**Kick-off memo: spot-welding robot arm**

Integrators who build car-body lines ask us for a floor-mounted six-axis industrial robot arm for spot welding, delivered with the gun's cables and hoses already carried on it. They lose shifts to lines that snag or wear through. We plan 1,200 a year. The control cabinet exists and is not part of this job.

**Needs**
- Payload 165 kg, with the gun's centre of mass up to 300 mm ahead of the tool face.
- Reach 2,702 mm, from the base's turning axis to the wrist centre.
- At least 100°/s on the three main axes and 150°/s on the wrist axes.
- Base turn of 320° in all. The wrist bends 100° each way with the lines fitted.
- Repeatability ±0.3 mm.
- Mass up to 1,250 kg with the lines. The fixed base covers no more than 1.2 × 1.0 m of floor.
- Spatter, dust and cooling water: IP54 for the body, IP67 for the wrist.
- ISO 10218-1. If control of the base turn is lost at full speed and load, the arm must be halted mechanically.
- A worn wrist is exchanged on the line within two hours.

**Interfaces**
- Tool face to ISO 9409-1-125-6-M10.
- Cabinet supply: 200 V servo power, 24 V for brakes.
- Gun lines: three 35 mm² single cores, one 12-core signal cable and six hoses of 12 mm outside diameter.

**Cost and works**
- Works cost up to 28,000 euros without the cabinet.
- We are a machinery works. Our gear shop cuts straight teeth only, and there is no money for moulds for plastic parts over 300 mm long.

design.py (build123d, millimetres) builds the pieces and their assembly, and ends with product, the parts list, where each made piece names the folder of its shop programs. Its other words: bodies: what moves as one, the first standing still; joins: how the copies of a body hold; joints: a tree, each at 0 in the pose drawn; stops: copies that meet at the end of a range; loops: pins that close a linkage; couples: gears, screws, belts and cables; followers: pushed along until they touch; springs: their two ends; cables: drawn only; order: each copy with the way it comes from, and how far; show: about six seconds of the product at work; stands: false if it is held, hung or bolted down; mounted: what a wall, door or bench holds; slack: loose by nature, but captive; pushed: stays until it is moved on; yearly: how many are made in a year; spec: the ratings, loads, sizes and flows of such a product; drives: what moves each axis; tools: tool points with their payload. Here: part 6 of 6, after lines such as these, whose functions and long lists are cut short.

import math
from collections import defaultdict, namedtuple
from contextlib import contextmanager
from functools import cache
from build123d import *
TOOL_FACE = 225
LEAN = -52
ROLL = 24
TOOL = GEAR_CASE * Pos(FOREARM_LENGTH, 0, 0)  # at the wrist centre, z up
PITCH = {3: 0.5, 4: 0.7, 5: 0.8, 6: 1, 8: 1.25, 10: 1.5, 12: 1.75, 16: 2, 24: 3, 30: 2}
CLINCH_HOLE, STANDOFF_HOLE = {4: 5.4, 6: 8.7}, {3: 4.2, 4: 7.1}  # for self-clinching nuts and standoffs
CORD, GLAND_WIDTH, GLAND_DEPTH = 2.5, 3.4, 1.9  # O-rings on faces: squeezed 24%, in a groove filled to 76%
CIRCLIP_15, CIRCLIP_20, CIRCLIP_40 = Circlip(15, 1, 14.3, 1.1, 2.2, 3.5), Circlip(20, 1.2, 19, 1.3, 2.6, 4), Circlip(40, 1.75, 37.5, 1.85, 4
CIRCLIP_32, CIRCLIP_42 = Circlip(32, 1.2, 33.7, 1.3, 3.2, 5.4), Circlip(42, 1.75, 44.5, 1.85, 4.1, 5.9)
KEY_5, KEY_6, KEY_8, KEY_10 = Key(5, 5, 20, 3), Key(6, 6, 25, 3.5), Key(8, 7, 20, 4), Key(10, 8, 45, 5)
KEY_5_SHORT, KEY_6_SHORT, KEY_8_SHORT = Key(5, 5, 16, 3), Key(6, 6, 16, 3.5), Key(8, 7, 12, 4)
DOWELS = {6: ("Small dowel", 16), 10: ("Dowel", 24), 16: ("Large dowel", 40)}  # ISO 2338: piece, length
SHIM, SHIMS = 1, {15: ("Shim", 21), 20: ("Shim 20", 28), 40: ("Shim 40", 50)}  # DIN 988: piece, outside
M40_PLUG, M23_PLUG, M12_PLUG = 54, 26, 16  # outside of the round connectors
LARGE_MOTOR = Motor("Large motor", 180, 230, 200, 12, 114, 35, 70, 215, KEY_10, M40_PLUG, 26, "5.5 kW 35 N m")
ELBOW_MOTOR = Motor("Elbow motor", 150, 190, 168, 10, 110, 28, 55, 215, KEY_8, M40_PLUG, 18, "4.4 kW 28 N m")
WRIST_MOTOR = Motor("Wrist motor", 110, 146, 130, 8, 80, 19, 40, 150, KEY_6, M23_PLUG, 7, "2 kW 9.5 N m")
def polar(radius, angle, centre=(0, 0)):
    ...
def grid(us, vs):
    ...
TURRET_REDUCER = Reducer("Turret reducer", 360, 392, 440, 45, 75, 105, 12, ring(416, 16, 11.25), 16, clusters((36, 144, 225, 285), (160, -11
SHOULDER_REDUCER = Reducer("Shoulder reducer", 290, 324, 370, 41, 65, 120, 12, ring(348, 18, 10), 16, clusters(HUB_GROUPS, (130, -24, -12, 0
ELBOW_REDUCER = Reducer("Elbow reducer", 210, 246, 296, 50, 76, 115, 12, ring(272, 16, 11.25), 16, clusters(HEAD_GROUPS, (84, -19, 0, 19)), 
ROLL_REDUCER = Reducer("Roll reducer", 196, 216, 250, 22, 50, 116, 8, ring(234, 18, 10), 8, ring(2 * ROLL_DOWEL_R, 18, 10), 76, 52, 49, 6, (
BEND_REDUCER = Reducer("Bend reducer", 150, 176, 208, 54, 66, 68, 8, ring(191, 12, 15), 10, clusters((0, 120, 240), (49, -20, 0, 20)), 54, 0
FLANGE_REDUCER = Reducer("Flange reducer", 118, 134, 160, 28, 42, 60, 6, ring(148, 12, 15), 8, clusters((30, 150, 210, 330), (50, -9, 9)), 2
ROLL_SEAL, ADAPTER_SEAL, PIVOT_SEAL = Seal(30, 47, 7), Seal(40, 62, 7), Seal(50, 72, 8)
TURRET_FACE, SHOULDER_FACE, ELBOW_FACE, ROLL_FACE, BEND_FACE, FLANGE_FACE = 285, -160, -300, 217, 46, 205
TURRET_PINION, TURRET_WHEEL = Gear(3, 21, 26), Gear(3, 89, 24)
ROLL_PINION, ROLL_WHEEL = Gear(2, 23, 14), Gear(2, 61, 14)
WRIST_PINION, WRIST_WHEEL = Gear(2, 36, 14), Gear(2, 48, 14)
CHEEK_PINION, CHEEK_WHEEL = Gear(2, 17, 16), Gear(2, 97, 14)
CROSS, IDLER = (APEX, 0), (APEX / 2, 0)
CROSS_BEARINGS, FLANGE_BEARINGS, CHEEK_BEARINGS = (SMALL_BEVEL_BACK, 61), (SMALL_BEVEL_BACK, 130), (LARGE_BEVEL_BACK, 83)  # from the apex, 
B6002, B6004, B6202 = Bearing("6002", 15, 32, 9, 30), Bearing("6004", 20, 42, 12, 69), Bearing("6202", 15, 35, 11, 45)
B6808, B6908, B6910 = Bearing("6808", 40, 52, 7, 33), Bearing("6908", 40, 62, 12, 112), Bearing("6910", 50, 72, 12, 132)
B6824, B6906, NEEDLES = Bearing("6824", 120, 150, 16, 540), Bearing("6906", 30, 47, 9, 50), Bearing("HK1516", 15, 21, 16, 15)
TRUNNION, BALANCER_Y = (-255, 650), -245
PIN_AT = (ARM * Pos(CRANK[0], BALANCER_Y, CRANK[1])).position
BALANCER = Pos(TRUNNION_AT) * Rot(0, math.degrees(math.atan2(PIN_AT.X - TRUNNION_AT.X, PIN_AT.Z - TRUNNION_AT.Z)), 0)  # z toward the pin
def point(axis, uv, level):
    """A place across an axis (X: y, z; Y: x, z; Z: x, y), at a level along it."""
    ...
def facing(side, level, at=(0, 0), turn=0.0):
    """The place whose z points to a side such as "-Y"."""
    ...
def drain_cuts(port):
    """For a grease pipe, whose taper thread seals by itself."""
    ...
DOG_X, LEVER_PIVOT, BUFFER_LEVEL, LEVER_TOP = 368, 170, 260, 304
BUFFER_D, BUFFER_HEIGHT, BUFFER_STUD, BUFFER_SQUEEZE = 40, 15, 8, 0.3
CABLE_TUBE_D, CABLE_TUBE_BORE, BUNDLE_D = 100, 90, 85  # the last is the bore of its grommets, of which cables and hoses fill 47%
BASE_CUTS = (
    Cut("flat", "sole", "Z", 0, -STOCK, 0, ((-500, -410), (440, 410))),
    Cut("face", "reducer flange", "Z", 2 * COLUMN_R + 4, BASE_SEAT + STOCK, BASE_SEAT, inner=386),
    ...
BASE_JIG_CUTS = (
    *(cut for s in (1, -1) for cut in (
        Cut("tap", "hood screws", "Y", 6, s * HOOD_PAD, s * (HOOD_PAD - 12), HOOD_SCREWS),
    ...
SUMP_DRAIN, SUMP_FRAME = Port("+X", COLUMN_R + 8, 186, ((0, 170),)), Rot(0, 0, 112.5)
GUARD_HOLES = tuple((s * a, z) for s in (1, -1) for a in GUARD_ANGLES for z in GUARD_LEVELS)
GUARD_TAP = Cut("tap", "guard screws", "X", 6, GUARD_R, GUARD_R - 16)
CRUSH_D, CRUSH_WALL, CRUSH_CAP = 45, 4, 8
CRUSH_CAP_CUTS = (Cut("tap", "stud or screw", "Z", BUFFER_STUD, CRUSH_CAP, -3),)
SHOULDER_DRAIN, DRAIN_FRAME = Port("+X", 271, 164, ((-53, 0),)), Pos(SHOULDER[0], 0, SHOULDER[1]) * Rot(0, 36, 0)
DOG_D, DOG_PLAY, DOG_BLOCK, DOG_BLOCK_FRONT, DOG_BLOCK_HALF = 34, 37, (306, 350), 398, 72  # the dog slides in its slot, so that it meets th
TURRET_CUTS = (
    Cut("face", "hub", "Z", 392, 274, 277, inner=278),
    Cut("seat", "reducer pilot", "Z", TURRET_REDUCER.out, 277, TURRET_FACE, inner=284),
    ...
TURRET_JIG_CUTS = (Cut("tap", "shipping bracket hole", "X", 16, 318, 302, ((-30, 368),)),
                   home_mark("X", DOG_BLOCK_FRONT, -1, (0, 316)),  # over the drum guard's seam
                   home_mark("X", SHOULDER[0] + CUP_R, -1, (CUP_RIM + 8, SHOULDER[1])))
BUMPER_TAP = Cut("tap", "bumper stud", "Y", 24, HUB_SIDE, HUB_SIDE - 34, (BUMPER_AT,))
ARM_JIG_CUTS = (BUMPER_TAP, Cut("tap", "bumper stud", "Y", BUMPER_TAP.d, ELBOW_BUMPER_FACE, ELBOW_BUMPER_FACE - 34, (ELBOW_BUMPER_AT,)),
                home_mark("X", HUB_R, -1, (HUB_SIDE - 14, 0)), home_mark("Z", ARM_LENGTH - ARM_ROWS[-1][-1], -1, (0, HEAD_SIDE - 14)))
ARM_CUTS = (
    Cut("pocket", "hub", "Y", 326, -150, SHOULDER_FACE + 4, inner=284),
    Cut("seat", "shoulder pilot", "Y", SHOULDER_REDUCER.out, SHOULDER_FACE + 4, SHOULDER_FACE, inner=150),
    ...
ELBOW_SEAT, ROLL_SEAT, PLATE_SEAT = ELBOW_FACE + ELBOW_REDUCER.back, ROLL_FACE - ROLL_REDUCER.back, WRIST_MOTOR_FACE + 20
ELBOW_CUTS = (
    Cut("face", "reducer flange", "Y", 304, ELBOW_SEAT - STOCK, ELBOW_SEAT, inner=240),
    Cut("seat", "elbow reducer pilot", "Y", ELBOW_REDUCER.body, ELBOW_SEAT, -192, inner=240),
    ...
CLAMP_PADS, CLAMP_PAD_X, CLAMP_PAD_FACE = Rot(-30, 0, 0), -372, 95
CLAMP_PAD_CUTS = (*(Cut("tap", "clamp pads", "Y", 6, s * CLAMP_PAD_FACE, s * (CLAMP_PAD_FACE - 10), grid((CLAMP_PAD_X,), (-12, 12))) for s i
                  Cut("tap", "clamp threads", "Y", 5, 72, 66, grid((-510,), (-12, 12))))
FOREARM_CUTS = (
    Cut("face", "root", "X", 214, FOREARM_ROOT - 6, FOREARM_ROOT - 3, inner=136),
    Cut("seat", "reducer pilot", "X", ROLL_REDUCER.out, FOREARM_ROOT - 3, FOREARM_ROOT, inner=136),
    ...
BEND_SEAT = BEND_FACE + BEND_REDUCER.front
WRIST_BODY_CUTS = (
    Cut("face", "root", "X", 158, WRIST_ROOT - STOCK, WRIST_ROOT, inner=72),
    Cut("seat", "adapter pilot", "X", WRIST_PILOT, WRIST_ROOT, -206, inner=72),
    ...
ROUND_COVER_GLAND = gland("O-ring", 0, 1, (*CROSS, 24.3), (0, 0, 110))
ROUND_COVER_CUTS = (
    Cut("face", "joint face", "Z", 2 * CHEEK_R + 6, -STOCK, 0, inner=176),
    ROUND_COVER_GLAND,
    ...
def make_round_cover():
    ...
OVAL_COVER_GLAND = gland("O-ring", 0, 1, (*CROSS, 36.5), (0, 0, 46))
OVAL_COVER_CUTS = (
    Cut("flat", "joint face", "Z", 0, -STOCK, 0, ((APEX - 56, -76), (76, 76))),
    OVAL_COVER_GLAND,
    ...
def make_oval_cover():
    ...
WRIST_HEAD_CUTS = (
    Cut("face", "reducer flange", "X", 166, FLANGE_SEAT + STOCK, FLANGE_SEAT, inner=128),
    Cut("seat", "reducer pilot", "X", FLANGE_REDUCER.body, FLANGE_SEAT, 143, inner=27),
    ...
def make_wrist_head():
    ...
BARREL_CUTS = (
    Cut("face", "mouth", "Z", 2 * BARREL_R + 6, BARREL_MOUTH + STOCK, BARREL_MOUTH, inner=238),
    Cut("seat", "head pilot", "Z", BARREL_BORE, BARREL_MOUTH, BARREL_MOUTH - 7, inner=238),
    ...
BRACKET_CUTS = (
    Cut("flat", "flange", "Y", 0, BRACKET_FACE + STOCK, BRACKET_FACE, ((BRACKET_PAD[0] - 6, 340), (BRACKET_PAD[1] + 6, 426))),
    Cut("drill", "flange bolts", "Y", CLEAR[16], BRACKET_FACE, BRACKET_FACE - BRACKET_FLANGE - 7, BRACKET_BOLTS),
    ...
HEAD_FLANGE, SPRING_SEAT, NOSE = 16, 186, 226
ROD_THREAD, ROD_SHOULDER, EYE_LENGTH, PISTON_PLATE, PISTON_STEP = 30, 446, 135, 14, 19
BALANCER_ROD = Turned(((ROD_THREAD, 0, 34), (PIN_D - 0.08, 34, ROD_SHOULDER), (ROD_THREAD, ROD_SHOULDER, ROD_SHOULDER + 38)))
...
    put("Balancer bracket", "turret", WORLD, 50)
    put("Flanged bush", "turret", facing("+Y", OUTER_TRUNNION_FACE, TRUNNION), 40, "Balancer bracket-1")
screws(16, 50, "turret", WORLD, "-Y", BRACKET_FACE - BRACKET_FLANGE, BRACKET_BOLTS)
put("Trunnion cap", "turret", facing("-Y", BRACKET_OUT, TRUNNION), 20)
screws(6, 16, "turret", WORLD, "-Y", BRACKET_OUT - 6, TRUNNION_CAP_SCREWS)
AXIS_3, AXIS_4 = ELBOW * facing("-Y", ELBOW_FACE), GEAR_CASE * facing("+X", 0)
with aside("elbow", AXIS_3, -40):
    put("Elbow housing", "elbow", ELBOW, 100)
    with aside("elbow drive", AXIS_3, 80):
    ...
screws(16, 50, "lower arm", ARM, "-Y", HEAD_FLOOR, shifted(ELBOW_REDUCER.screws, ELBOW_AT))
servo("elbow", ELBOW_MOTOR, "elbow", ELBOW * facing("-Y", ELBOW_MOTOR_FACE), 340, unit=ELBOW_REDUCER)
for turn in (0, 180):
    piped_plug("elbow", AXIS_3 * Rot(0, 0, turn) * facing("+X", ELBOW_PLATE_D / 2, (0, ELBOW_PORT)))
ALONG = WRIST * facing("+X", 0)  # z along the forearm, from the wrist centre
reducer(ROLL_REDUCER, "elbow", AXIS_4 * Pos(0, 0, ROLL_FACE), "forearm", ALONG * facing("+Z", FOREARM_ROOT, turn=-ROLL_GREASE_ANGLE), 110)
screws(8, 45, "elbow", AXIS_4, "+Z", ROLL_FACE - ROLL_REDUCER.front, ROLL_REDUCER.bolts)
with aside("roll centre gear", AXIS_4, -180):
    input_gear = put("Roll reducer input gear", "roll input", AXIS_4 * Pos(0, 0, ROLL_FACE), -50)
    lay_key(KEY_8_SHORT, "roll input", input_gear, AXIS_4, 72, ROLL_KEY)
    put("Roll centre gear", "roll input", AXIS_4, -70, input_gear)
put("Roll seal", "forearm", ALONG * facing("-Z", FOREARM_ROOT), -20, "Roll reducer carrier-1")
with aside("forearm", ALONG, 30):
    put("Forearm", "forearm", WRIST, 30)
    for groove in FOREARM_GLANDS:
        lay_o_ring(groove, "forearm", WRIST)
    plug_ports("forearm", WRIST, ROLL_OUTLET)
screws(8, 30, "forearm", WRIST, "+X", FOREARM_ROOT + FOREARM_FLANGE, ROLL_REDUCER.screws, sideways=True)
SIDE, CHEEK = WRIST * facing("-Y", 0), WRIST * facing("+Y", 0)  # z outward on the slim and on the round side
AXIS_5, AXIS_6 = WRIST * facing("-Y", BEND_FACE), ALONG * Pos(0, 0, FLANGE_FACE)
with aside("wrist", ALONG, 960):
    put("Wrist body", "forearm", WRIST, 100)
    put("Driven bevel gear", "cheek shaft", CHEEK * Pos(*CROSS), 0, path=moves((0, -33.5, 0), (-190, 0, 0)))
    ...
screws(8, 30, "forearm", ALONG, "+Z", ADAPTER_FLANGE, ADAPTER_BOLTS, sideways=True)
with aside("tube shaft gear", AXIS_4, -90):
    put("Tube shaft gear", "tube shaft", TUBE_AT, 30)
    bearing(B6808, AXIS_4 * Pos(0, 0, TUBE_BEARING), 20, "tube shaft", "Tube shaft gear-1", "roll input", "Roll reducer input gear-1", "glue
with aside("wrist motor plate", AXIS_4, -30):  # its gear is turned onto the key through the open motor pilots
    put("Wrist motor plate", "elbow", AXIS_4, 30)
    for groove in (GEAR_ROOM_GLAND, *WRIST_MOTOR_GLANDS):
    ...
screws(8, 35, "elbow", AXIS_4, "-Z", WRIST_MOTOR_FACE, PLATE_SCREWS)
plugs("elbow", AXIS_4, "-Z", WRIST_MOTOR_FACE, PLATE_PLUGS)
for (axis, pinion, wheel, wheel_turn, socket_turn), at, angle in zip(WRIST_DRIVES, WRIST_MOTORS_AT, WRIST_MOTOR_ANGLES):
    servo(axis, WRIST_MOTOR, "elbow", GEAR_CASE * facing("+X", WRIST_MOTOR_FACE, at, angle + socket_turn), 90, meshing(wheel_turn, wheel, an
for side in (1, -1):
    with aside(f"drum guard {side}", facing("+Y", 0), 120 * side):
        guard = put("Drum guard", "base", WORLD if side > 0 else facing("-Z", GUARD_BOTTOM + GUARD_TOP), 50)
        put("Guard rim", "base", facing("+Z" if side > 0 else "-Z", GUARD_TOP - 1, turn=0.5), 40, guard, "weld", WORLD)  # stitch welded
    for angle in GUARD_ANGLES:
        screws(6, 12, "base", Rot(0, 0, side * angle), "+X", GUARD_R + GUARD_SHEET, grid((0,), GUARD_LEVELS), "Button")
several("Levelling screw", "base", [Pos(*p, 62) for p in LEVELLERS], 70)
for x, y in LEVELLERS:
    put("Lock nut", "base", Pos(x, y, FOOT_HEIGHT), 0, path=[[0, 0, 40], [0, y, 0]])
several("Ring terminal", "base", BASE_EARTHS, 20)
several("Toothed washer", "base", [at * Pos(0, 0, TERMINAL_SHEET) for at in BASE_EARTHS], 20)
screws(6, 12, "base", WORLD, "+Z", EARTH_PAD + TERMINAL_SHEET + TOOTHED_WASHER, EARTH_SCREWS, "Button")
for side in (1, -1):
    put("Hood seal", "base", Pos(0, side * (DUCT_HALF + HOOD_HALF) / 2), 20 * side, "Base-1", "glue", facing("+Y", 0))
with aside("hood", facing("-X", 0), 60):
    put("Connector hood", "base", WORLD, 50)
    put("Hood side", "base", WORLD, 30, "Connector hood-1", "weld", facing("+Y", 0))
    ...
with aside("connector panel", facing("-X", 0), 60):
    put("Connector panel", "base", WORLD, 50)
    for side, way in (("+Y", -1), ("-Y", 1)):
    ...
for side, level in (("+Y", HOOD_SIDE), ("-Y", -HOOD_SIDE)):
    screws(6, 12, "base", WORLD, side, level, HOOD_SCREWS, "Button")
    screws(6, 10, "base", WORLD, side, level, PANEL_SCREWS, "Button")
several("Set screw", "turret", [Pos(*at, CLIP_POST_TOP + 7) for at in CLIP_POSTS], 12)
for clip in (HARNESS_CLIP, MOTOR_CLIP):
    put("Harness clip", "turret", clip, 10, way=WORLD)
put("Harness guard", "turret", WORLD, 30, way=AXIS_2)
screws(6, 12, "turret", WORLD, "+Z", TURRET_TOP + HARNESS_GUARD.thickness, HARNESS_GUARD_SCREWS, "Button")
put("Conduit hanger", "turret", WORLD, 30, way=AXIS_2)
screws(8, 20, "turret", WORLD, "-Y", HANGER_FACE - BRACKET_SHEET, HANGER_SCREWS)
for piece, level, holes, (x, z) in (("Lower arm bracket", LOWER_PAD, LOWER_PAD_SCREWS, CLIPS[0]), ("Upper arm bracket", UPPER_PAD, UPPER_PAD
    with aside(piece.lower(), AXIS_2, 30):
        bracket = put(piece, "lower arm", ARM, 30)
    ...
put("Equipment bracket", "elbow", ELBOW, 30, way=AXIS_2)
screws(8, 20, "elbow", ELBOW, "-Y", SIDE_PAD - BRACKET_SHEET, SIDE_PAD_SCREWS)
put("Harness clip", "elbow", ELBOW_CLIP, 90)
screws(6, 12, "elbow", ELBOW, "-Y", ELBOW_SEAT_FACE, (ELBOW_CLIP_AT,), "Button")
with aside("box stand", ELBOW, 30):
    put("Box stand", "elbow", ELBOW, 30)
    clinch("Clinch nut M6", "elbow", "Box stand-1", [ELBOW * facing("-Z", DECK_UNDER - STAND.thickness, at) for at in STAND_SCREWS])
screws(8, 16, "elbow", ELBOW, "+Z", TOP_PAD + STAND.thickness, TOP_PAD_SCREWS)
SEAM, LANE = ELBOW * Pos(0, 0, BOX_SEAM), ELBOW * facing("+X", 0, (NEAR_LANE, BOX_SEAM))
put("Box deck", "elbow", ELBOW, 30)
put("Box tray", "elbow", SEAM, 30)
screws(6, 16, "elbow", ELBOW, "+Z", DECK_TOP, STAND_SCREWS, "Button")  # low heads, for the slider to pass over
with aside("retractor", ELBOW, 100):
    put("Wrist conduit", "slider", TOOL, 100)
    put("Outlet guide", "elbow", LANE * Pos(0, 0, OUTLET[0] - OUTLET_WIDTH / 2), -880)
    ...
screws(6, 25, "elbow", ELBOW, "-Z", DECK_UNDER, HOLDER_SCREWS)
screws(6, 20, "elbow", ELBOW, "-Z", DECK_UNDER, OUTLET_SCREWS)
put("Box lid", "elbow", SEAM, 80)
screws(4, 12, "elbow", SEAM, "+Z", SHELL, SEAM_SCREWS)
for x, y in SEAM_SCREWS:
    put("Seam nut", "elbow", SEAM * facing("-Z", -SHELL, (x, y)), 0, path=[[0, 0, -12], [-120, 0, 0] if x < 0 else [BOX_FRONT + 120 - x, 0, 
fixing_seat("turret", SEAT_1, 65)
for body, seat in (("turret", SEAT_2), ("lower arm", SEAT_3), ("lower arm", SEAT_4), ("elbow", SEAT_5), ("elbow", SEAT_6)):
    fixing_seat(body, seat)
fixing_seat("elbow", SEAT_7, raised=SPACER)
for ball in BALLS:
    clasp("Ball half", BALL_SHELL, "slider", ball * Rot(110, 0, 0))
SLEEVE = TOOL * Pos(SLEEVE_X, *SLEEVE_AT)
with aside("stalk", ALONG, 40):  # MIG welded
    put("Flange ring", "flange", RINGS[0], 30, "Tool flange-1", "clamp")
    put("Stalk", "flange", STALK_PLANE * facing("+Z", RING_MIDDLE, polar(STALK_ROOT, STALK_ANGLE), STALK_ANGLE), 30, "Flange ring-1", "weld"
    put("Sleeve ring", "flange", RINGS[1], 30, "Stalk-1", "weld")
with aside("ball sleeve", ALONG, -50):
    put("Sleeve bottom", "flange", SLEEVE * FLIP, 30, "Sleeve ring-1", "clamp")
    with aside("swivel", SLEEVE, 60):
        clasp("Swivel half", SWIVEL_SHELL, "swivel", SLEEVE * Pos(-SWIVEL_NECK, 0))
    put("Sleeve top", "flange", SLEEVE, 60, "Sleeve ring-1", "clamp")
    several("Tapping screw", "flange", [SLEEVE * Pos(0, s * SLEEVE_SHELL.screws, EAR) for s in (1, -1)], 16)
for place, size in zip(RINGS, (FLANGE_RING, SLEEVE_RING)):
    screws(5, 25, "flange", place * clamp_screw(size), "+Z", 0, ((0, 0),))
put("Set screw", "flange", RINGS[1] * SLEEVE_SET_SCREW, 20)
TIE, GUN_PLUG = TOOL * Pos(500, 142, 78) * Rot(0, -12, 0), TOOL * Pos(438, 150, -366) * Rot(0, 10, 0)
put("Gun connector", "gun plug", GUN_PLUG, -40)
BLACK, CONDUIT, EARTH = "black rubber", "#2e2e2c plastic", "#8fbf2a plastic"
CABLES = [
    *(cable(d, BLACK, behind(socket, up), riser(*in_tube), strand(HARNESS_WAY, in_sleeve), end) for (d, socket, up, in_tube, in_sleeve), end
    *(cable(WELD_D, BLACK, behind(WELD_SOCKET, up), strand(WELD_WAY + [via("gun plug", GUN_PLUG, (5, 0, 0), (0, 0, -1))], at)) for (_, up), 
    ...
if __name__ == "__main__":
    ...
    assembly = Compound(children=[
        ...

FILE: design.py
        PLACES["Shim 20"][0] * make_shim(20),  # Shim 20-1
        PLACES["Key 6x6x16"][0] * make_key(KEY_6_SHORT),  # Key 6x6x16-1
        *[at * make_key(KEY_5_SHORT) for at in PLACES["Key 5x5x16"]],  # Key 5x5x16
        PLACES["Circlip 42"][0] * make_circlip(CIRCLIP_42),  # Circlip 42-1
        PLACES["Circlip 20"][0] * make_circlip(CIRCLIP_20),  # Circlip 20-1
        *[at * make_small_bevel_gear() for at in PLACES["Small bevel gear"]],  # Small bevel gear
        *[at * make_cross_shaft() for at in PLACES["Cross shaft"]],  # Cross shaft
        *[at * make_inner_ring(B6002) for at in PLACES["Bearing 6002 inner"]],  # Bearing 6002 inner
        *[at * make_outer_ring(B6002) for at in PLACES["Bearing 6002 outer"]],  # Bearing 6002 outer
        *[at * make_shim(15) for at in PLACES["Shim"]],  # Shim
        *[at * make_gear_spacer() for at in PLACES["Gear spacer"]],  # Gear spacer
        *[at * make_key(KEY_5) for at in PLACES["Key 5x5x20"]],  # Key 5x5x20
        *[at * make_circlip(CIRCLIP_32) for at in PLACES["Circlip 32"]],  # Circlip 32
        *[at * make_circlip(CIRCLIP_15) for at in PLACES["Circlip 15"]],  # Circlip 15
        PLACES["Wrist head"][0] * make_wrist_head(),  # Wrist head-1
        PLACES["Flange shaft"][0] * make_flange_shaft(),  # Flange shaft-1
        PLACES["Bearing 6910 inner"][0] * make_inner_ring(B6910),  # Bearing 6910 inner-1
        PLACES["Bearing 6910 outer"][0] * make_outer_ring(B6910),  # Bearing 6910 outer-1
        PLACES["Pivot seal"][0] * make_shaft_seal(*PIVOT_SEAL),  # Pivot seal-1
        PLACES["Flange reducer case"][0] * make_reducer_case(FLANGE_REDUCER),  # Flange reducer case-1
        PLACES["Flange reducer O-ring"][0] * make_o_ring(FLANGE_REDUCER.body),  # Flange reducer O-ring-1
        *[at * make_reducer_bearing(FLANGE_REDUCER) for at in PLACES["Flange reducer bearing"]],  # Flange reducer bearing
        PLACES["Flange reducer carrier"][0] * make_reducer_carrier(FLANGE_REDUCER),  # Flange reducer carrier-1
        *[at * make_reducer_disc(FLANGE_REDUCER) for at in PLACES["Flange reducer disc"]],  # Flange reducer disc
        *[at * make_reducer_crank(FLANGE_REDUCER) for at in PLACES["Flange reducer crank"]],  # Flange reducer crank
        PLACES["Flange reducer input gear"][0] * make_reducer_input(FLANGE_REDUCER),  # Flange reducer input gear-1
        PLACES["Bend reducer case"][0] * make_reducer_case(BEND_REDUCER),  # Bend reducer case-1
        PLACES["Bend reducer O-ring"][0] * make_o_ring(BEND_REDUCER.body),  # Bend reducer O-ring-1
        *[at * make_reducer_bearing(BEND_REDUCER) for at in PLACES["Bend reducer bearing"]],  # Bend reducer bearing
        PLACES["Bend reducer support bearing"][0] * make_reducer_support(BEND_REDUCER),  # Bend reducer support bearing-1
        PLACES["Bend reducer carrier"][0] * make_reducer_carrier(BEND_REDUCER),  # Bend reducer carrier-1
        *[at * make_reducer_disc(BEND_REDUCER) for at in PLACES["Bend reducer disc"]],  # Bend reducer disc
        *[at * make_reducer_crank(BEND_REDUCER) for at in PLACES["Bend reducer crank"]],  # Bend reducer crank
        PLACES["Bend reducer input gear"][0] * make_reducer_input(BEND_REDUCER),  # Bend reducer input gear-1
        *[at * make_cap_screw(8, 20) for at in PLACES["Cap screw M8x20"]],  # Cap screw M8x20
        *[at * make_cap_screw(10, 70) for at in PLACES["Cap screw M10x70"]],  # Cap screw M10x70
        PLACES["Cheek pinion"][0] * make_cheek_pinion(),  # Cheek pinion-1
        PLACES["Cheek gear"][0] * make_cheek_gear(),  # Cheek gear-1
        PLACES["Round cover"][0] * make_round_cover(),  # Round cover-1
        PLACES["Round cover O-ring"][0] * make_cover_seal(ROUND_COVER_GLAND),  # Round cover O-ring-1
        PLACES["Wrist pivot"][0] * make_wrist_pivot(),  # Wrist pivot-1
        *[at * make_cap_screw(4, 14) for at in PLACES["Cap screw M4x14"]],  # Cap screw M4x14
        *[at * make_side_gear() for at in PLACES["Side gear"]],  # Side gear
        PLACES["Idler pin"][0] * make_idler_pin(),  # Idler pin-1
        PLACES["Idler gear"][0] * make_idler_gear(),  # Idler gear-1
        PLACES["Oval cover"][0] * make_oval_cover(),  # Oval cover-1
        PLACES["Oval cover O-ring"][0] * make_cover_seal(OVAL_COVER_GLAND),  # Oval cover O-ring-1
        *[at * make_cap_screw(5, 12) for at in PLACES["Cap screw M5x12"]],  # Cap screw M5x12
        PLACES["Wrist adapter"][0] * make_wrist_adapter(),  # Wrist adapter-1
        PLACES["O-ring 115"][0] * make_face_seal(115),  # O-ring 115-1
        PLACES["Driving bevel gear"][0] * make_driving_bevel_gear(),  # Driving bevel gear-1
        PLACES["Shim 40"][0] * make_shim(40),  # Shim 40-1
        *[at * make_inner_ring(B6908) for at in PLACES["Bearing 6908 inner"]],  # Bearing 6908 inner
        *[at * make_outer_ring(B6908) for at in PLACES["Bearing 6908 outer"]],  # Bearing 6908 outer
        PLACES["Circlip 40"][0] * make_circlip(CIRCLIP_40),  # Circlip 40-1
        PLACES["Adapter seal"][0] * make_shaft_seal(*ADAPTER_SEAL),  # Adapter seal-1
        PLACES["Steady sleeve"][0] * make_steady_sleeve(),  # Steady sleeve-1
        PLACES["Needle bearing"][0] * make_needle_bearing(),  # Needle bearing-1
        *[at * make_tube_shaft() for at in PLACES["Tube shaft"]],  # Tube shaft
        PLACES["Inner shaft"][0] * make_inner_shaft(),  # Inner shaft-1
        PLACES["Bearing 6202 inner"][0] * make_inner_ring(B6202),  # Bearing 6202 inner-1
        PLACES["Bearing 6202 outer"][0] * make_outer_ring(B6202),  # Bearing 6202 outer-1
        *[at * make_cap_screw(8, 50) for at in PLACES["Cap screw M8x50"]],  # Cap screw M8x50
        PLACES["Tool flange"][0] * make_tool_flange(),  # Tool flange-1
        *[at * make_cap_screw(8, 25) for at in PLACES["Cap screw M8x25"]],  # Cap screw M8x25
        PLACES["Tube shaft gear"][0] * make_tube_shaft_gear(),  # Tube shaft gear-1
        PLACES["Bearing 6808 inner"][0] * make_inner_ring(B6808),  # Bearing 6808 inner-1
        PLACES["Bearing 6808 outer"][0] * make_outer_ring(B6808),  # Bearing 6808 outer-1
        PLACES["Wrist motor plate"][0] * make_wrist_motor_plate(),  # Wrist motor plate-1
        PLACES["O-ring 256"][0] * make_face_seal(256),  # O-ring 256-1
        *[at * make_face_seal(86) for at in PLACES["O-ring 86"]],  # O-ring 86
        PLACES["Inner shaft gear"][0] * make_inner_shaft_gear(),  # Inner shaft gear-1
        PLACES["Bearing 6906 inner"][0] * make_inner_ring(B6906),  # Bearing 6906 inner-1
        PLACES["Bearing 6906 outer"][0] * make_outer_ring(B6906),  # Bearing 6906 outer-1
        *[at * make_motor_frame(WRIST_MOTOR) for at in PLACES["Wrist motor frame"]],  # Wrist motor frame
        *[at * make_motor_stator(WRIST_MOTOR) for at in PLACES["Wrist motor stator"]],  # Wrist motor stator
        *[at * make_motor_rotor(WRIST_MOTOR) for at in PLACES["Wrist motor rotor"]],  # Wrist motor rotor
        *[at * make_motor_brake(WRIST_MOTOR) for at in PLACES["Wrist motor brake"]],  # Wrist motor brake
        *[at * make_motor_bearing(WRIST_MOTOR) for at in PLACES["Wrist motor bearing"]],  # Wrist motor bearing
        *[at * make_angled_plug(WRIST_MOTOR.plug) for at in PLACES["Wrist motor plug"]],  # Wrist motor plug
        *[at * make_motor_encoder() for at in PLACES["Wrist motor encoder"]],  # Wrist motor encoder
        *[at * make_angled_plug(M12_PLUG) for at in PLACES["Wrist motor encoder plug"]],  # Wrist motor encoder plug
        *[at * make_key(KEY_6) for at in PLACES["Key 6x6x25"]],  # Key 6x6x25
        PLACES["Roll pinion"][0] * make_roll_pinion(),  # Roll pinion-1
        PLACES["Bend pinion"][0] * make_bend_pinion(),  # Bend pinion-1
        PLACES["Flange pinion"][0] * make_flange_pinion(),  # Flange pinion-1
        *[at * make_drum_guard() for at in PLACES["Drum guard"]],  # Drum guard
        *[at * make_guard_rim() for at in PLACES["Guard rim"]],  # Guard rim
        *[at * make_button_screw(6, 12) for at in PLACES["Button screw M6x12"]],  # Button screw M6x12
        *[at * make_set_screw(16, 60) for at in PLACES["Levelling screw"]],  # Levelling screw
        *[at * make_nut(16, 24, 14.8) for at in PLACES["Lock nut"]],  # Lock nut
        *[at * make_ring_terminal() for at in PLACES["Ring terminal"]],  # Ring terminal
        *[at * make_toothed_washer() for at in PLACES["Toothed washer"]],  # Toothed washer
        *[at * make_hood_seal() for at in PLACES["Hood seal"]],  # Hood seal
        *[at * make_button_screw(6, 10) for at in PLACES["Button screw M6x10"]],  # Button screw M6x10
        PLACES["Connector hood"][0] * make_connector_hood(),  # Connector hood-1
        PLACES["Hood side"][0] * make_hood_side(),  # Hood side-1
        PLACES["Hood step"][0] * make_hood_step(),  # Hood step-1
        PLACES["Rating plate"][0] * make_rating_plate(),  # Rating plate-1
        PLACES["Supply guard"][0] * make_supply_guard(),  # Supply guard-1
        *[at * make_clinch_nut(6, 11, 4) for at in PLACES["Clinch nut M6"]],  # Clinch nut M6
        *[at * make_pipe_clip(HARNESS_D) for at in PLACES["Harness clip"]],  # Harness clip
        PLACES["Connector panel"][0] * make_connector_panel(),  # Connector panel-1
        *[at * make_clinch_nut(4, 7.9, 2) for at in PLACES["Clinch nut M4"]],  # Clinch nut M4
        *[at * make_standoff(3) for at in PLACES["Standoff M3"]],  # Standoff M3
        *[at * make_standoff(4) for at in PLACES["Standoff M4"]],  # Standoff M4
        PLACES["Earth stud"][0] * make_earth_stud(),  # Earth stud-1
        PLACES["Earth nut"][0] * make_insert_nut(6, 10, 5.2, 7),  # Earth nut-1
        PLACES["Base socket"][0] * make_socket(BASE_SOCKET),  # Base socket-1
        *[at * make_cap_screw(4, 10) for at in PLACES["Cap screw M4x10"]],  # Cap screw M4x10
        PLACES["Arm socket"][0] * make_socket(ARM_SOCKET),  # Arm socket-1
        PLACES["Encoder socket"][0] * make_socket(ENCODER_SOCKET),  # Encoder socket-1
        PLACES["Weld socket"][0] * make_socket(WELD_SOCKET),  # Weld socket-1
        *[at * make_bulkhead_coupling() for at in PLACES["Bulkhead coupling"]],  # Bulkhead coupling
        *[at * make_nut(20, 27, 6) for at in PLACES["Bulkhead nut"]],  # Bulkhead nut
        PLACES["Battery board"][0] * make_battery_board(),  # Battery board-1
        *[at * make_cap_screw(3, 8) for at in PLACES["Cap screw M3x8"]],  # Cap screw M3x8
        PLACES["Battery pack"][0] * make_battery_pack(),  # Battery pack-1
        *[at * make_set_screw(6, 16) for at in PLACES["Set screw"]],  # Set screw
        PLACES["Harness guard"][0] * make_harness_guard(),  # Harness guard-1
        PLACES["Conduit hanger"][0] * make_conduit_hanger(),  # Conduit hanger-1
        PLACES["Lower arm bracket"][0] * make_lower_arm_bracket(),  # Lower arm bracket-1
        *[at * make_seat_plate() for at in PLACES["Seat plate"]],  # Seat plate
        PLACES["Upper arm bracket"][0] * make_upper_arm_bracket(),  # Upper arm bracket-1
        PLACES["Equipment bracket"][0] * make_equipment_bracket(),  # Equipment bracket-1
        PLACES["Box stand"][0] * make_box_stand(),  # Box stand-1
        *[at * make_cap_screw(8, 16) for at in PLACES["Cap screw M8x16"]],  # Cap screw M8x16
        PLACES["Box deck"][0] * make_box_deck(),  # Box deck-1
        PLACES["Box tray"][0] * make_box_tray(),  # Box tray-1
        *[at * make_button_screw(6, 16) for at in PLACES["Button screw M6x16"]],  # Button screw M6x16
        PLACES["Wrist conduit"][0] * make_wrist_conduit(),  # Wrist conduit-1
        PLACES["Outlet guide"][0] * make_outlet_guide(),  # Outlet guide-1
        PLACES["Spring holder"][0] * make_spring_holder(),  # Spring holder-1
        PLACES["Return spring"][0] * make_return_spring(),  # Return spring-1
        PLACES["Slider"][0] * make_slider(),  # Slider-1
        PLACES["Slider cap"][0] * make_slider_cap(),  # Slider cap-1
        *[at * make_cap_screw(5, 50) for at in PLACES["Cap screw M5x50"]],  # Cap screw M5x50
        PLACES["Stop tube"][0] * make_stop_tube(),  # Stop tube-1
        PLACES["Guide rod"][0] * make_guide_rod(),  # Guide rod-1
        PLACES["Rod post"][0] * make_rod_post(),  # Rod post-1
        PLACES["Box lid"][0] * make_box_lid(),  # Box lid-1
        *[at * make_cap_screw(4, 12) for at in PLACES["Cap screw M4x12"]],  # Cap screw M4x12
        *[at * make_insert_nut(4, 7, 3.2, 5) for at in PLACES["Seam nut"]],  # Seam nut
        *[at * make_seat_foot() for at in PLACES["Seat foot"]],  # Seat foot
        *[at * make_seat_cap() for at in PLACES["Seat cap"]],  # Seat cap
        *[at * make_cap_screw(6, 65) for at in PLACES["Cap screw M6x65"]],  # Cap screw M6x65
        *[at * make_cap_screw(6, 60) for at in PLACES["Cap screw M6x60"]],  # Cap screw M6x60
        *[at * make_spacer() for at in PLACES["Spacer"]],  # Spacer
        *[at * make_cap_screw(6, 90) for at in PLACES["Cap screw M6x90"]],  # Cap screw M6x90
        *[at * make_ball_half() for at in PLACES["Ball half"]],  # Ball half
        *[at * make_tapping_screw() for at in PLACES["Tapping screw"]],  # Tapping screw
        PLACES["Flange ring"][0] * make_flange_ring(),  # Flange ring-1
        PLACES["Stalk"][0] * make_stalk(),  # Stalk-1
        PLACES["Sleeve ring"][0] * make_sleeve_ring(),  # Sleeve ring-1
        PLACES["Sleeve bottom"][0] * make_sleeve_bottom(),  # Sleeve bottom-1
        *[at * make_swivel_half() for at in PLACES["Swivel half"]],  # Swivel half
        PLACES["Sleeve top"][0] * make_sleeve_top(),  # Sleeve top-1
        *[at * make_cap_screw(5, 25) for at in PLACES["Cap screw M5x25"]],  # Cap screw M5x25
        PLACES["Gun connector"][0] * make_gun_connector(),  # Gun connector-1
    ])

BLUE, DARK, IRON, ALLOY, GEAR_STEEL = "#3d9be0 paint", "#2b2b2b paint", "ductile iron", "aluminium A356", "case-hardening steel 16MnCr5"
MADE = (
    (IRON, BLUE, "Base", "Turret", "Lower arm", "Wrist head", "Balancer barrel", "Balancer head", "Balancer bracket"),
    (IRON, "cast iron", "Balancer piston"),
    (ALLOY, BLUE, "Elbow housing", "Forearm", "Wrist adapter", "Wrist body", "Round cover", "Oval cover"),
    (GEAR_STEEL, "bright steel", "Turret pinion", "Turret centre gear", "Roll pinion", "Bend pinion", "Flange pinion", "Roll centre gear", "Tube shaft gear", "Inner shaft gear", "Cheek gear",
     "Cheek pinion", "Side gear", "Idler gear", "Small bevel gear", "Driven bevel gear", "Driving bevel gear"),
    ("alloy steel 42CrMo4", "bright steel", "Trunnion pin", "Cross shaft", "Flange shaft", "Cheek pinion shaft", "Tube shaft", "Steady sleeve", "Idler pin", "Wrist pivot", "Stop dog"),
    ("alloy steel 42CrMo4", "chrome", "Balancer rod"),
    ("alloy steel 42CrMo4", BLUE, "Balancer pin"),
    ("hardened shaft steel", "bright steel", "Inner shaft", "Guide rod"),
    ("steel C45", "bright steel", "Cable tube", "Gear spacer"),
    ("wear steel 450 HB", DARK, "Stop lever"),
    ("aluminium 5052-H32", DARK, "Rating plate"),
    ("steel C45", "brass", "Tool flange"),  # zinc plated, yellow passivated
    ("aluminium 6061-T6", BLUE, "Trunnion cap", "Wrist motor plate"),
    ("aluminium 6061-T6", "aluminium", "Stop tube", "Elbow motor plate"),
    ("spring steel", "blackened steel", "Balancer spring", "Inner spring", "Return spring"),
    ("mild steel S235", BLUE, "Connector hood", "Hood side", "Hood step", "Connector panel"),
    ("mild steel S235", DARK, "Drum guard", "Guard rim", "Supply guard", "Harness guard", "Conduit hanger", "Lower arm bracket", "Upper arm bracket", "Seat plate", "Equipment bracket", "Box stand", "Box deck", "Flange ring", "Sleeve ring", "Stalk",
     "Crush tube", "Crush tube cap"),
    ("PA6-GF30", "black plastic", "Seat foot", "Seat cap"),
    ("PA6", "black plastic", "Ball half", "Swivel half", "Sleeve top", "Sleeve bottom"),
    ("ABS", "#333330 plastic", "Box tray", "Box lid"),
    ("acetal (POM)", "black plastic", "Spring holder", "Rod post", "Outlet guide", "Slider", "Slider cap"),
    ("FR4", "green plastic", "Battery board"),
)
REDUCERS = (TURRET_REDUCER, SHOULDER_REDUCER, ELBOW_REDUCER, ROLL_REDUCER, BEND_REDUCER, FLANGE_REDUCER)
MOTORS = (LARGE_MOTOR, ELBOW_MOTOR, WRIST_MOTOR)
STEEL_DENSITY, COMPOSITE = 0.00785, "mild steel strip with sintered bronze and PTFE lining"


def thread(d, a, b, male=False, pitch=0):
    return {"male": male, "d": d, "pitch": pitch or PITCH[d], "from": [round(v, 3) for v in a], "to": [round(v, 3) for v in b]}


def tapped(d, top, floor, points=((0, 0),), axis="Z", male=False, pitch=0):
    return [thread(d, point(axis, p, top), point(axis, p, floor), male, pitch) for p in points]


def threads_of(*cuts):
    return [t for cut in cuts if cut.kind == "tap" for t in tapped(cut.d, cut.top, cut.floor, cut.at, cut.axis, pitch=cut.pitch)]


def bought(name, grams, finish="bright steel", material="steel C45"):
    return {"bought": name, "material": material, "finish": finish, "grams": round(grams, 1)}


PIECES = {name: {"folder": name.lower().replace(" ", "_"), "material": material, "finish": finish} for material, finish, *names in MADE for name in names}
PIECES |= {name: {"bought": size, "finish": "blackened steel" if name.startswith("Cap") else "zinc steel"} for name, size in SCREW_SIZES.items()}
for size in ("M16x60", "M16x50", "M12x50", "M12x45", "M10x35", "M8x45", "M8x35", "M8x30", "M6x25", "M6x16", "M5x12"):  # heads that get the arm's top coat
    PIECES[f"Cap screw {size}"]["finish"] = BLUE
for unit in REDUCERS:
    parts = [("case", make_reducer_case, BLUE), ("carrier", make_reducer_carrier, "bright steel"), ("disc", make_reducer_disc, "blackened steel"), ("crank", make_reducer_crank, "bright steel"),
             ("bearing", make_reducer_bearing, "chrome"), ("input gear", make_reducer_input, "bright steel")] + [("support bearing", make_reducer_support, "chrome")] * (unit in GEAR_DRIVEN)
    sold_as = f"cycloidal reducer {unit.flange} x {unit.length}, ratio {unit.ratio}, with {'taper roller ' * (unit is ROLL_REDUCER)}main bearings"
    PIECES |= {f"{unit.name} {part}": bought(sold_as, STEEL_DENSITY * make(unit).volume, finish, "alloy steel 42CrMo4") for part, make, finish in parts}
    PIECES[f"{unit.name} O-ring"] = bought(sold_as, 0.012 * unit.body, BLACK, "rubber NBR")
for motor in MOTORS:  # the catalogue mass, shared among the parts
    sold_as = f"AC servo motor 200 V {motor.rating}, 4500 rpm at most, IP67, with 24 V spring brake, multi-turn absolute encoder and keyed plugs"
    for part, share, finish in (("frame", 0.25, "black paint"), ("stator", 0.39, "copper"), ("rotor", 0.22, "bright steel"), ("brake", 0.11, "zinc steel"), ("bearing", 0.015, "chrome")):
        PIECES[f"{motor.name} {part}"] = bought(sold_as, 1000 * motor.kg * share, finish)
    for part, grams in (("plug", 380 if motor.plug == M40_PLUG else 45), ("encoder", 180), ("encoder plug", 20)):
        PIECES[f"{motor.name} {part}"] = bought(sold_as, grams, "black plastic", "aluminium A380")
for kind, seals, sizes in (("open", "", (B6002, B6004, B6808, B6824, B6906, B6908, B6910)), ("sealed", " 2RS", (B6202,))):  # the open ones run in the gears' grease
    for size, (part, share) in grid(sizes, (("inner", 0.3), ("outer", 0.7))):
        PIECES[f"Bearing {size.name} {part}"] = bought(f"{kind} ball bearing {size.name}{seals} C3, {size.bore} x {size.outside} x {size.width}", size.grams * share, "chrome", "bearing steel 100Cr6")
for name, size in (("Roll seal", ROLL_SEAL), ("Adapter seal", ADAPTER_SEAL), ("Pivot seal", PIVOT_SEAL)):
    PIECES[name] = bought(f"rotary shaft seal {size.shaft} x {size.outside} x {size.width}, type A, nbr", 0.006 * size.outside ** 2, BLACK, "rubber NBR")
for d, (name, outside) in SHIMS.items():
    PIECES[name] = bought(f"shim washer DIN 988 {d} x {outside} x {SHIM}", STEEL_DENSITY * make_shim(d).volume)
PIECES |= {name: {"bought": f"ISO2338 {d}x{length}"} for d, (name, length) in DOWELS.items()}
PIECES |= {size.name: bought(f"heavy-duty panel connector 24 B, two end levers, keyed, 500 V, {size.sold_with}, with earth contact", 260, "grey paint", "aluminium A380") for size in SOCKETS}
for key in (KEY_5, KEY_5_SHORT, KEY_6, KEY_6_SHORT, KEY_8, KEY_8_SHORT, KEY_10):
    PIECES[key_name(key)] = bought(f"round-ended key {key.width} x {key.height} x {key.length}", 0.0073 * key.width * key.height * key.length)
for clip, name, grams in ((CIRCLIP_15, "shaft circlip DIN 471", 0.7), (CIRCLIP_20, "shaft circlip DIN 471", 1.3), (CIRCLIP_40, "shaft circlip DIN 471", 6),
                          (CIRCLIP_32, "bore circlip DIN 472", 2.3), (CIRCLIP_42, "bore circlip DIN 472", 5.4)):
    PIECES[f"Circlip {clip.d}"] = bought(f"{name} {clip.d} x {clip.thickness}, groove {clip.groove} x {clip.slot}", grams, "blackened steel", "spring steel") | {"flexible": True}
PIECES |= {name: {"bought": f"ORING {name.split()[1]}x{CORD}", "material": "rubber NBR", "finish": BLACK} for name in PLACES if name.startswith("O-ring")}
PIECES |= {f"{name} M{d}": {"bought": f"{sold_as} M{d}{length}"} for name, sold_as, length, sizes in (("Clinch nut", "CLINCH", "", CLINCH_HOLE), ("Standoff", "STANDOFF", f"x{STANDOFF}", STANDOFF_HOLE)) for d in sizes}
PIECES |= {
    "Round cover O-ring": bought("O-ring 226 x 2.5, nbr", 4.2, BLACK, "rubber NBR"),
    "Oval cover O-ring": bought("O-ring 152 x 2.5, nbr", 2.9, BLACK, "rubber NBR"),
    "Sealing ring": bought("flat sealing ring DIN 7603 10 x 14 x 1, copper, for M10", 0.6, "copper", "copper"),
    "Tube grommet": bought("flanged rubber grommet for a 90 bore", 20, BLACK, "rubber NBR"),
    "Needle bearing": bought("drawn cup needle bearing HK1516 2RS, 15 x 21 x 16, greased for life", NEEDLES.grams, "chrome", "bearing steel 100Cr6"),
    "Dog washer": bought("extra large washer ISO 7094 M12, 13.5 x 44 x 4", 43, "zinc steel"),
    "Grease pipe": bought("grease line extension, M10x1 taper male to M10x1 female, 30 long", 30, "zinc steel"),
    "Set screw": {"bought": "ISO4026 M6x16", "finish": "blackened steel"},
    "Earth stud": {"bought": "STUD M6x16"},
    "Earth nut": {"bought": "ISO7040 M6", "finish": "zinc steel"},
    "Ring terminal": bought("bare crimp ring terminal DIN 46234 M6, 16 mm2", 3.8, "zinc steel", "copper"),
    "Cable tube seal": bought("rotary shaft seal 100 x 120 x 12, type A, nbr", 78, BLACK, "rubber NBR"),
    "Shoulder input seal": bought("rotary shaft seal 50 x 68 x 8, type A, nbr", 28, BLACK, "rubber NBR"),
    "Elbow input seal": bought("rotary shaft seal 40 x 55 x 8, type A, nbr", 19, BLACK, "rubber NBR"),
    "Flanged bush": bought("flanged composite bush 40 x 44 x 26, flange 53", 62, material=COMPOSITE),
    "Rod guide bush": bought("wrapped composite bush 40 x 44 x 40", 79.2, material=COMPOSITE),
    "Rod wiper": bought("rod wiper seal 40 x 50 x 8, metal cased, nbr", 14, BLACK, "rubber NBR"),
    "Rod end": bought("rod end, 40 bore, M30x2 female, with a sealed, PTFE-lined spherical bearing that needs no grease", 2200, "zinc steel", "alloy steel 42CrMo4"),
    "Stop bumper": bought("stop pin 50 x 44, steel with a urethane sleeve, M24 stud", 540, BLACK, "alloy steel 42CrMo4"),
    "Stop buffer": bought("urethane buffer 40 x 15, 95 Shore A, on a steel plate with an M8 stud", 45, BLACK, "TPU"),
    "Lever pin": bought("hardened dowel pin ISO 8734 20 m6 x 70", 172, material="bearing steel 100Cr6"),
    "Toothed washer": bought("serrated lock washer DIN 6798 A 6.4", 0.4, "zinc steel", "spring steel"),
    "Hood seal": bought("self-adhesive EPDM foam strip 6 x 6", 1.5, BLACK, "foam"),
    "Grease plug": bought("screw plug DIN908 M10x1, steel, hexagon socket 5", 7.3, "zinc steel", "mild steel S235"),
    "Levelling screw": {"bought": "ISO4026 M16x60", "finish": "zinc steel"},
    "Lock nut": {"bought": "ISO4032 M16", "finish": "zinc steel"},
    "Seam nut": {"bought": "ISO10511 M4", "finish": "blackened steel"},
    "Tapping screw": {"bought": "TAPPING 3.5x13", "finish": "blackened steel"},
    "Bulkhead coupling": bought("bulkhead coupling Rc 1/2 to 12 push-in, M20x1.5", 85, "brass", "brass C360"),
    "Bulkhead nut": bought("bulkhead lock nut M20x1.5", 16, "brass", "brass C360"),
    "Battery pack": bought("primary lithium battery pack 3.6 V 8 Ah, fused, in a case with ears, with lead and plug", 85, "black plastic", "ABS"),
    "Harness clip": bought("pipe clip 50 with M6 boss", 45, "chrome", "stainless steel 304"),
    "Bundle clip": bought("pipe clip 85 with M6 boss", 72, "chrome", "stainless steel 304"),
    "Spacer": bought("aluminium spacer 14 x 6.4 x 30", 10, DARK, "aluminium 6061-T6"),
    "Wrist conduit": bought("corrugated conduit, 62 outside", 450, CONDUIT, "PA6"),

    "Gun connector": bought("gun plug, heavy-duty connector with hood", 420, "#e8e6e0 paint", "aluminium A380"),
}
THREADS = {
    "Base": threads_of(*BASE_CUTS, *BASE_JIG_CUTS) + [thread(6, (*polar(GUARD_TAP.top, a), z), (*polar(GUARD_TAP.floor, a), z)) for a, z in GUARD_HOLES],
    "Turret": threads_of(*TURRET_CUTS, *TURRET_JIG_CUTS), "Lower arm": threads_of(*ARM_CUTS, *ARM_JIG_CUTS), "Elbow housing": threads_of(*ELBOW_CUTS), "Forearm": threads_of(*FOREARM_CUTS),
    "Wrist body": threads_of(*WRIST_BODY_CUTS), "Wrist head": threads_of(*WRIST_HEAD_CUTS), "Round cover": threads_of(*ROUND_COVER_CUTS), "Oval cover": threads_of(*OVAL_COVER_CUTS),
    "Balancer barrel": threads_of(*BARREL_CUTS), "Balancer bracket": threads_of(*BRACKET_CUTS), "Wrist adapter": threads_of(*WRIST_ADAPTER_CUTS), "Tool flange": threads_of(*TOOL_FLANGE_CUTS),
    "Elbow motor plate": threads_of(*ELBOW_MOTOR_PLATE_CUTS, *ELBOW_PLATE_PORTS), "Stop dog": threads_of(*STOP_DOG_CUTS), "Wrist motor plate": threads_of(*WRIST_MOTOR_PLATE_CUTS),
    "Conduit hanger": threads_of(*HANGER_CUTS), "Seat plate": threads_of(*SEAT_PLATE_CUTS), "Equipment bracket": threads_of(*EQUIPMENT_BRACKET_CUTS),
    "Box deck": threads_of(*DECK_CUTS), **{name: threads_of(*size.edge_cuts) for name, size in (("Spring holder", SPRING_HOLDER), ("Rod post", ROD_POST), ("Outlet guide", OUTLET_GUIDE), ("Slider", SLIDER))},
    "Balancer rod": [t for d, a, b in BALANCER_ROD.outside if d == ROD_THREAD for t in tapped(d, a, b, male=True)], "Balancer piston": tapped(*PISTON.inside[0]),
    **{name: [thread(5, spot(clamp_screw(size), 0, 0, -CLAMP_EAR), spot(clamp_screw(size), 0, 0, -2 * CLAMP_EAR))] for name, size in (("Flange ring", FLANGE_RING), ("Sleeve ring", SLEEVE_RING))},
    **{f"{unit.name} carrier": tapped(unit.screw, 0, -carrier_depth(unit), unit.screws) for unit in REDUCERS if unit is not BEND_REDUCER},
    **{name: tapped(6, -d / 2 - CLIP_BOSS, -d / 2, axis="Y") for name, d in (("Harness clip", HARNESS_D), ("Bundle clip", BUNDLE_D))},
    "Grease pipe": tapped(10, 0, -8, male=True, pitch=1) + tapped(10, GREASE_PIPE, GREASE_PIPE - 9, pitch=1),
    "Crush tube cap": threads_of(*CRUSH_CAP_CUTS), "Stop buffer": tapped(BUFFER_STUD, 0, -CRUSH_CAP, male=True),
    **{f"{motor.name} rotor": tapped(motor.screw, motor.reach, motor.reach - 2 * motor.screw) for motor in MOTORS},
    "Elbow reducer case": tapped(8, -ELBOW_REDUCER.length, 16 - ELBOW_REDUCER.length, ELBOW_PLATE_SCREWS),
    "Bend reducer input gear": threads_of(BEND_CENTRE), "Cheek gear": threads_of(*CHEEK_GEAR_HOLES), "Side gear": threads_of(*SIDE_GEAR_HOLES),
    "Rod end": tapped(ROD_THREAD, 5 - EYE_LENGTH, 42 - EYE_LENGTH), "Stop bumper": tapped(BUMPER_TAP.d, 0, -30, male=True), "Grease plug": tapped(10, 0, -8, male=True, pitch=1),
    "Bulkhead coupling": tapped(20, 0, -16, male=True, pitch=1.5) + tapped(RC_HALF, 18, 6, pitch=1.814), "Bulkhead nut": tapped(20, 0, 6, pitch=1.5),
}
THREADS["Sleeve ring"].append(thread(6, spot(SLEEVE_SET_SCREW, 0, 0, 0), spot(SLEEVE_SET_SCREW, 0, 0, -12)))
for name, frame, cuts in (("Base", SUMP_FRAME, drain_cuts(SUMP_DRAIN)), ("Turret", DRAIN_FRAME, drain_cuts(SHOULDER_DRAIN)), ("Forearm", CLAMP_PADS, CLAMP_PAD_CUTS)):
    THREADS[name] += [t | {end: spot(frame, *t[end]) for end in ("from", "to")} for t in threads_of(*cuts)]
for name, listed in THREADS.items():
    PIECES[name]["threads"] = listed


def joint(name, on, moves_body, place, span=None, kind="hinge"):
    """A joint about, or along, the z of a place."""
    return {"name": name, "type": kind, "on": on, "moves": moves_body, "at": spot(place, 0, 0, 0), "axis": heading(place, 0, 0, 1), **({"range": span} if span else {})}


def geared(follows, drive, ratio, follower, driver):
    return {"follows": follows, "drive": drive, "ratio": ratio, "between": [follower, driver]}


def reduced(follows, drive, unit):
    return {**geared(follows, drive, unit.ratio, f"{unit.name} input gear-1", f"{unit.name} carrier-1"), "unit": True}


def drive(axis, rated, peak, speed, **more):
    return {"joint": axis, "by": MOTOR_PARTS[axis], "rated": rated, "peak": peak, "speed": speed, "brake": True, **more}


WRIST_RATIO = WRIST_WHEEL.teeth / WRIST_PINION.teeth
product = {
    "name": "Six-axis industrial robot arm with cable dress pack",
    "yearly": 1200,
    "pieces": PIECES,
    "bodies": BODIES,
    # No fitting force goes through a bearing: the motors' pinions and the cheek gear are drawn on cold by a screw in the shaft's tapped centre, and the tubes are pressed cold
    # against the sleeve's end and the bevel gear's toe. Only the two centre gears are warmed, to 120 C, which gives them 0.04 of play or more
    # Every thread in metal that has no lock nut, the balancer rod's too, is set with thread locker, which is no join here
    "joins": JOINS,
    "joints": [
        joint("turret", "base", "turret", AXIS_1, [-180, 180]),
        joint("shoulder", "turret", "lower arm", AXIS_2 * FLIP, [-60 - LEAN, 76 - LEAN]),
        joint("elbow", "lower arm", "elbow", AXIS_3, [-86 - LEAN, 90 - LEAN]),
        # The bare wrist's ranges. For the dress pack the controller narrows them to 210, 125 and 210 each way, and roll and flange together to 300. It also bars bends beyond 110 with the flange between -90 and -135
        joint("roll", "elbow", "forearm", AXIS_4 * Pos(0, 0, ROLL_FACE), [-360 - ROLL, 360 - ROLL]),
        joint("bend", "forearm", "head", AXIS_5 * FLIP, [-130, 130]),
        joint("flange", "head", "flange", AXIS_6, [-360, 360]),
        joint("balancer swing", "turret", "balancer", facing("+Y", BALANCER_Y, TRUNNION), [-36, 6]),
        joint("balancer stroke", "balancer", "balancer rod", BALANCER * Pos(0, 0, SPRING_SEAT), [-89, 75], "slide"),
        joint("slider", "elbow", "slider", LANE * Pos(0, -GUIDE_DROP, SLIDER_AT), [0, STROKE], "slide"),
        {**joint("gun plug", "flange", "gun plug", GUN_PLUG), "slack": True},  # it hangs on its cable
        {**joint("swivel", "flange", "swivel", SLEEVE * facing("+X", 0), [-SWIVEL_TILT, SWIVEL_TILT], "ball"), "slack": True},
        joint("stop dog", "turret", "stop dog", facing("+Y", 0, (DOG_X, sum(DOG_BLOCK) / 2)), [-DOG_PLAY, DOG_PLAY], "slide"),
        joint("turret input", "turret", "turret input", AXIS_1),
        joint("roll input", "elbow", "roll input", AXIS_4 * Pos(0, 0, ROLL_SEAT)),
        joint("bend input", "forearm", "bend input", CHEEK * Pos(0, 0, BEND_SEAT)),
        joint("cheek shaft", "forearm", "cheek shaft", CHEEK * Pos(*CROSS, BEND_SEAT)),
        joint("tube shaft", "forearm", "tube shaft", ALONG * Pos(0, 0, ADAPTER_WEB)),
        joint("flange input", "head", "flange input", ALONG * Pos(0, 0, FLANGE_BEARINGS[1])),
        joint("pivot shaft", "head", "pivot shaft", SIDE * Pos(0, 0, CROSS_BEARINGS[1])),
        joint("idler", "forearm", "idler", SIDE * Pos(*IDLER, IDLER_BEARING)),
        joint("cross shaft", "forearm", "cross shaft", SIDE * Pos(*CROSS, CROSS_BEARINGS[1])),
        joint("inner shaft", "forearm", "inner shaft", ALONG * Pos(0, 0, ADAPTER_NOSE)),
        *(joint(f"{axis} rotor", "turret" if motor is LARGE_MOTOR else "elbow", f"{axis} rotor", place) for axis, (motor, place) in MOTOR_PLACES.items()),
    ],
    "loops": [{"between": ["balancer rod", "lower arm"], "at": list(PIN_AT), "axis": [0, 1, 0]}],

    "stops": [{"joint": "slider", "at": 0, "between": ["Slider-1", "Rod post-1"]}, {"joint": "slider", "at": STROKE, "between": ["Slider-1", "Stop tube-1"]},
              *({"joint": "stop dog", "at": end, "between": ["Stop dog-1", "Turret-1"]} for end in (-DOG_PLAY, DOG_PLAY))],
    "followers": [{"joint": "stop dog", "between": ["Stop dog-1", "Stop lever-1"], "pushed": True}],
    "springs": [
        *({"copy": name, "from": ["balancer rod", spot(BALANCER, 0, 0, PISTON_AT + seat)], "to": ["balancer", spot(BALANCER, 0, 0, SPRING_SEAT)]}
          for name, seat in (("Balancer spring-1", PISTON_PLATE), ("Inner spring-1", PISTON_STEP))),
        {"copy": "Return spring-1", "from": ["slider", spot(LANE, 0, 0, SLIDER_AT + SLIDER_WIDTH)], "to": ["elbow", spot(LANE, 0, 0, HOLDERS_AT[1])]},
    ],
    # The wrist is coupled: the bend rotor also turns with roll, and the flange rotor with roll and bend. A couple, and a drive's "with", name one joint only
    "couples": [
        reduced("turret input", "turret", TURRET_REDUCER),
        geared("turret rotor", "turret input", TURRET_WHEEL.teeth / TURRET_PINION.teeth, "Turret pinion-1", "Turret centre gear-1"),
        reduced("shoulder rotor", "shoulder", SHOULDER_REDUCER),
        reduced("elbow rotor", "elbow", ELBOW_REDUCER),
        reduced("roll input", "roll", ROLL_REDUCER),
        geared("roll rotor", "roll input", -ROLL_WHEEL.teeth / ROLL_PINION.teeth, "Roll pinion-1", "Roll centre gear-1"),
        reduced("bend input", "bend", BEND_REDUCER),
        geared("cheek shaft", "bend input", -CHEEK_WHEEL.teeth / CHEEK_PINION.teeth, "Cheek pinion-1", "Cheek gear-1"),
        geared("tube shaft", "cheek shaft", 1, "Driving bevel gear-1", "Driven bevel gear-1"),
        geared("bend rotor", "tube shaft", -WRIST_RATIO, "Bend pinion-1", "Tube shaft gear-1"),
        reduced("flange input", "flange", FLANGE_REDUCER),
        geared("pivot shaft", "flange input", -1, "Small bevel gear-3", "Small bevel gear-2"),
        geared("idler", "pivot shaft", -1, "Idler gear-1", "Side gear-1"),
        geared("cross shaft", "idler", -1, "Side gear-2", "Idler gear-1"),
        geared("inner shaft", "cross shaft", 1, "Small bevel gear-4", "Small bevel gear-1"),
        geared("flange rotor", "inner shaft", -WRIST_RATIO, "Flange pinion-1", "Inner shaft gear-1"),
    ],
    # overall ratios 157, 205, 193, 130, 129 and 87; rated torque is the motor's at 80 to 85% efficiency, peak is the reducer's limit.
    # At full reach the shoulder bears 9.1 kN m with the gun's overhang, of which the balancer takes 3.1.
    "drives": [drive("turret", 4400, 7800, 100), drive("shoulder", 5700, 11000, 115), drive("elbow", 4300, 9300, 125),
               drive("roll", 1000, 2400, 182), drive("bend", 1000, 1500, 175, **{"with": "roll"}), drive("flange", 660, 1000, 265, **{"with": "bend"})],
    "tools": [{"on": "Tool flange-1", "at": spot(TOOL, TOOL_FACE, 0, 0), "payload_kg": 165}],
    # Supply rails, all from the cabinet, which holds the fuses, the six drives and the two-channel stop circuit whose contactors cut drives and brakes:
    #   motor phases, 200 V (48 A rated and 100 A peak on axes 1 to 3, 35 A peak on the wrist), and brake release, 24 V 6 A:
    #   Base socket-1 for axes 1 and 2, Arm socket-1 for axes 3 to 6, with a contact for every phase and two for every brake;
    #   encoders, 5 V 0.9 A with an RS-485 pair each: Encoder socket-1; back-up of their turn counters, 3.6 V 0.2 mA: Battery pack-1 through Battery board-1.
    # Motors 1 to 3 each have a 20 mm power and brake cable (10 mm2) with an M40 plug. The wrist motors share the 22 mm trunk (2.5 mm2), and encoders 3 to 6 the 14 mm one;
    # these divide behind the elbow, and end in M23 and M12 plugs. All are torsion cable for 360 degrees a metre, clipped to base, turret, lower arm and elbow. The arm has no fan or stop button.
    # Earth: Base socket-1, Weld socket-1 and the panel's stud each have a 16 mm2 lead to a screw of their own on the base; the earth core of each motor's cable earths the link that it is bolted to.
    # Weld supply, from the weld timer, 500 V, 200 A at 25% duty (100 A rms): Weld socket-1, two single cores of 35 mm2 (5 W/m each) and a third as the gun's earth, to Gun connector-1.
    # The gun's signals, 24 V 2 A, take the same way in a 12-core cable. Six hoses, two each for water feed, return and air, run from the bulkhead couplings and end open where the gun goes on.
    "cables": CABLES,
    "order": ORDER,
    "show": [
        {"move": {"turret": -40, "shoulder": 70, "elbow": 45, "bend": 45}, "seconds": 1.5},
        {"move": {"turret": -15, "shoulder": 85, "elbow": 50, "roll": -50, "bend": 60, "flange": 45, "slider": 200}, "seconds": 1},
        {"move": {"turret": 35, "shoulder": 60, "elbow": 60, "roll": 35, "bend": -40, "flange": -40, "slider": 120}, "seconds": 1.8},
        {"move": {"turret": 0, "shoulder": 0, "elbow": 0, "roll": 0, "bend": 0, "flange": 0, "slider": 0}, "seconds": 1.7},
    ],
    "stands": False,
    "mounted": ["Base-1"],
    "spec": {"grams": 1010000, "mates": [["Tool flange-1", "PCD 125"]]},
}
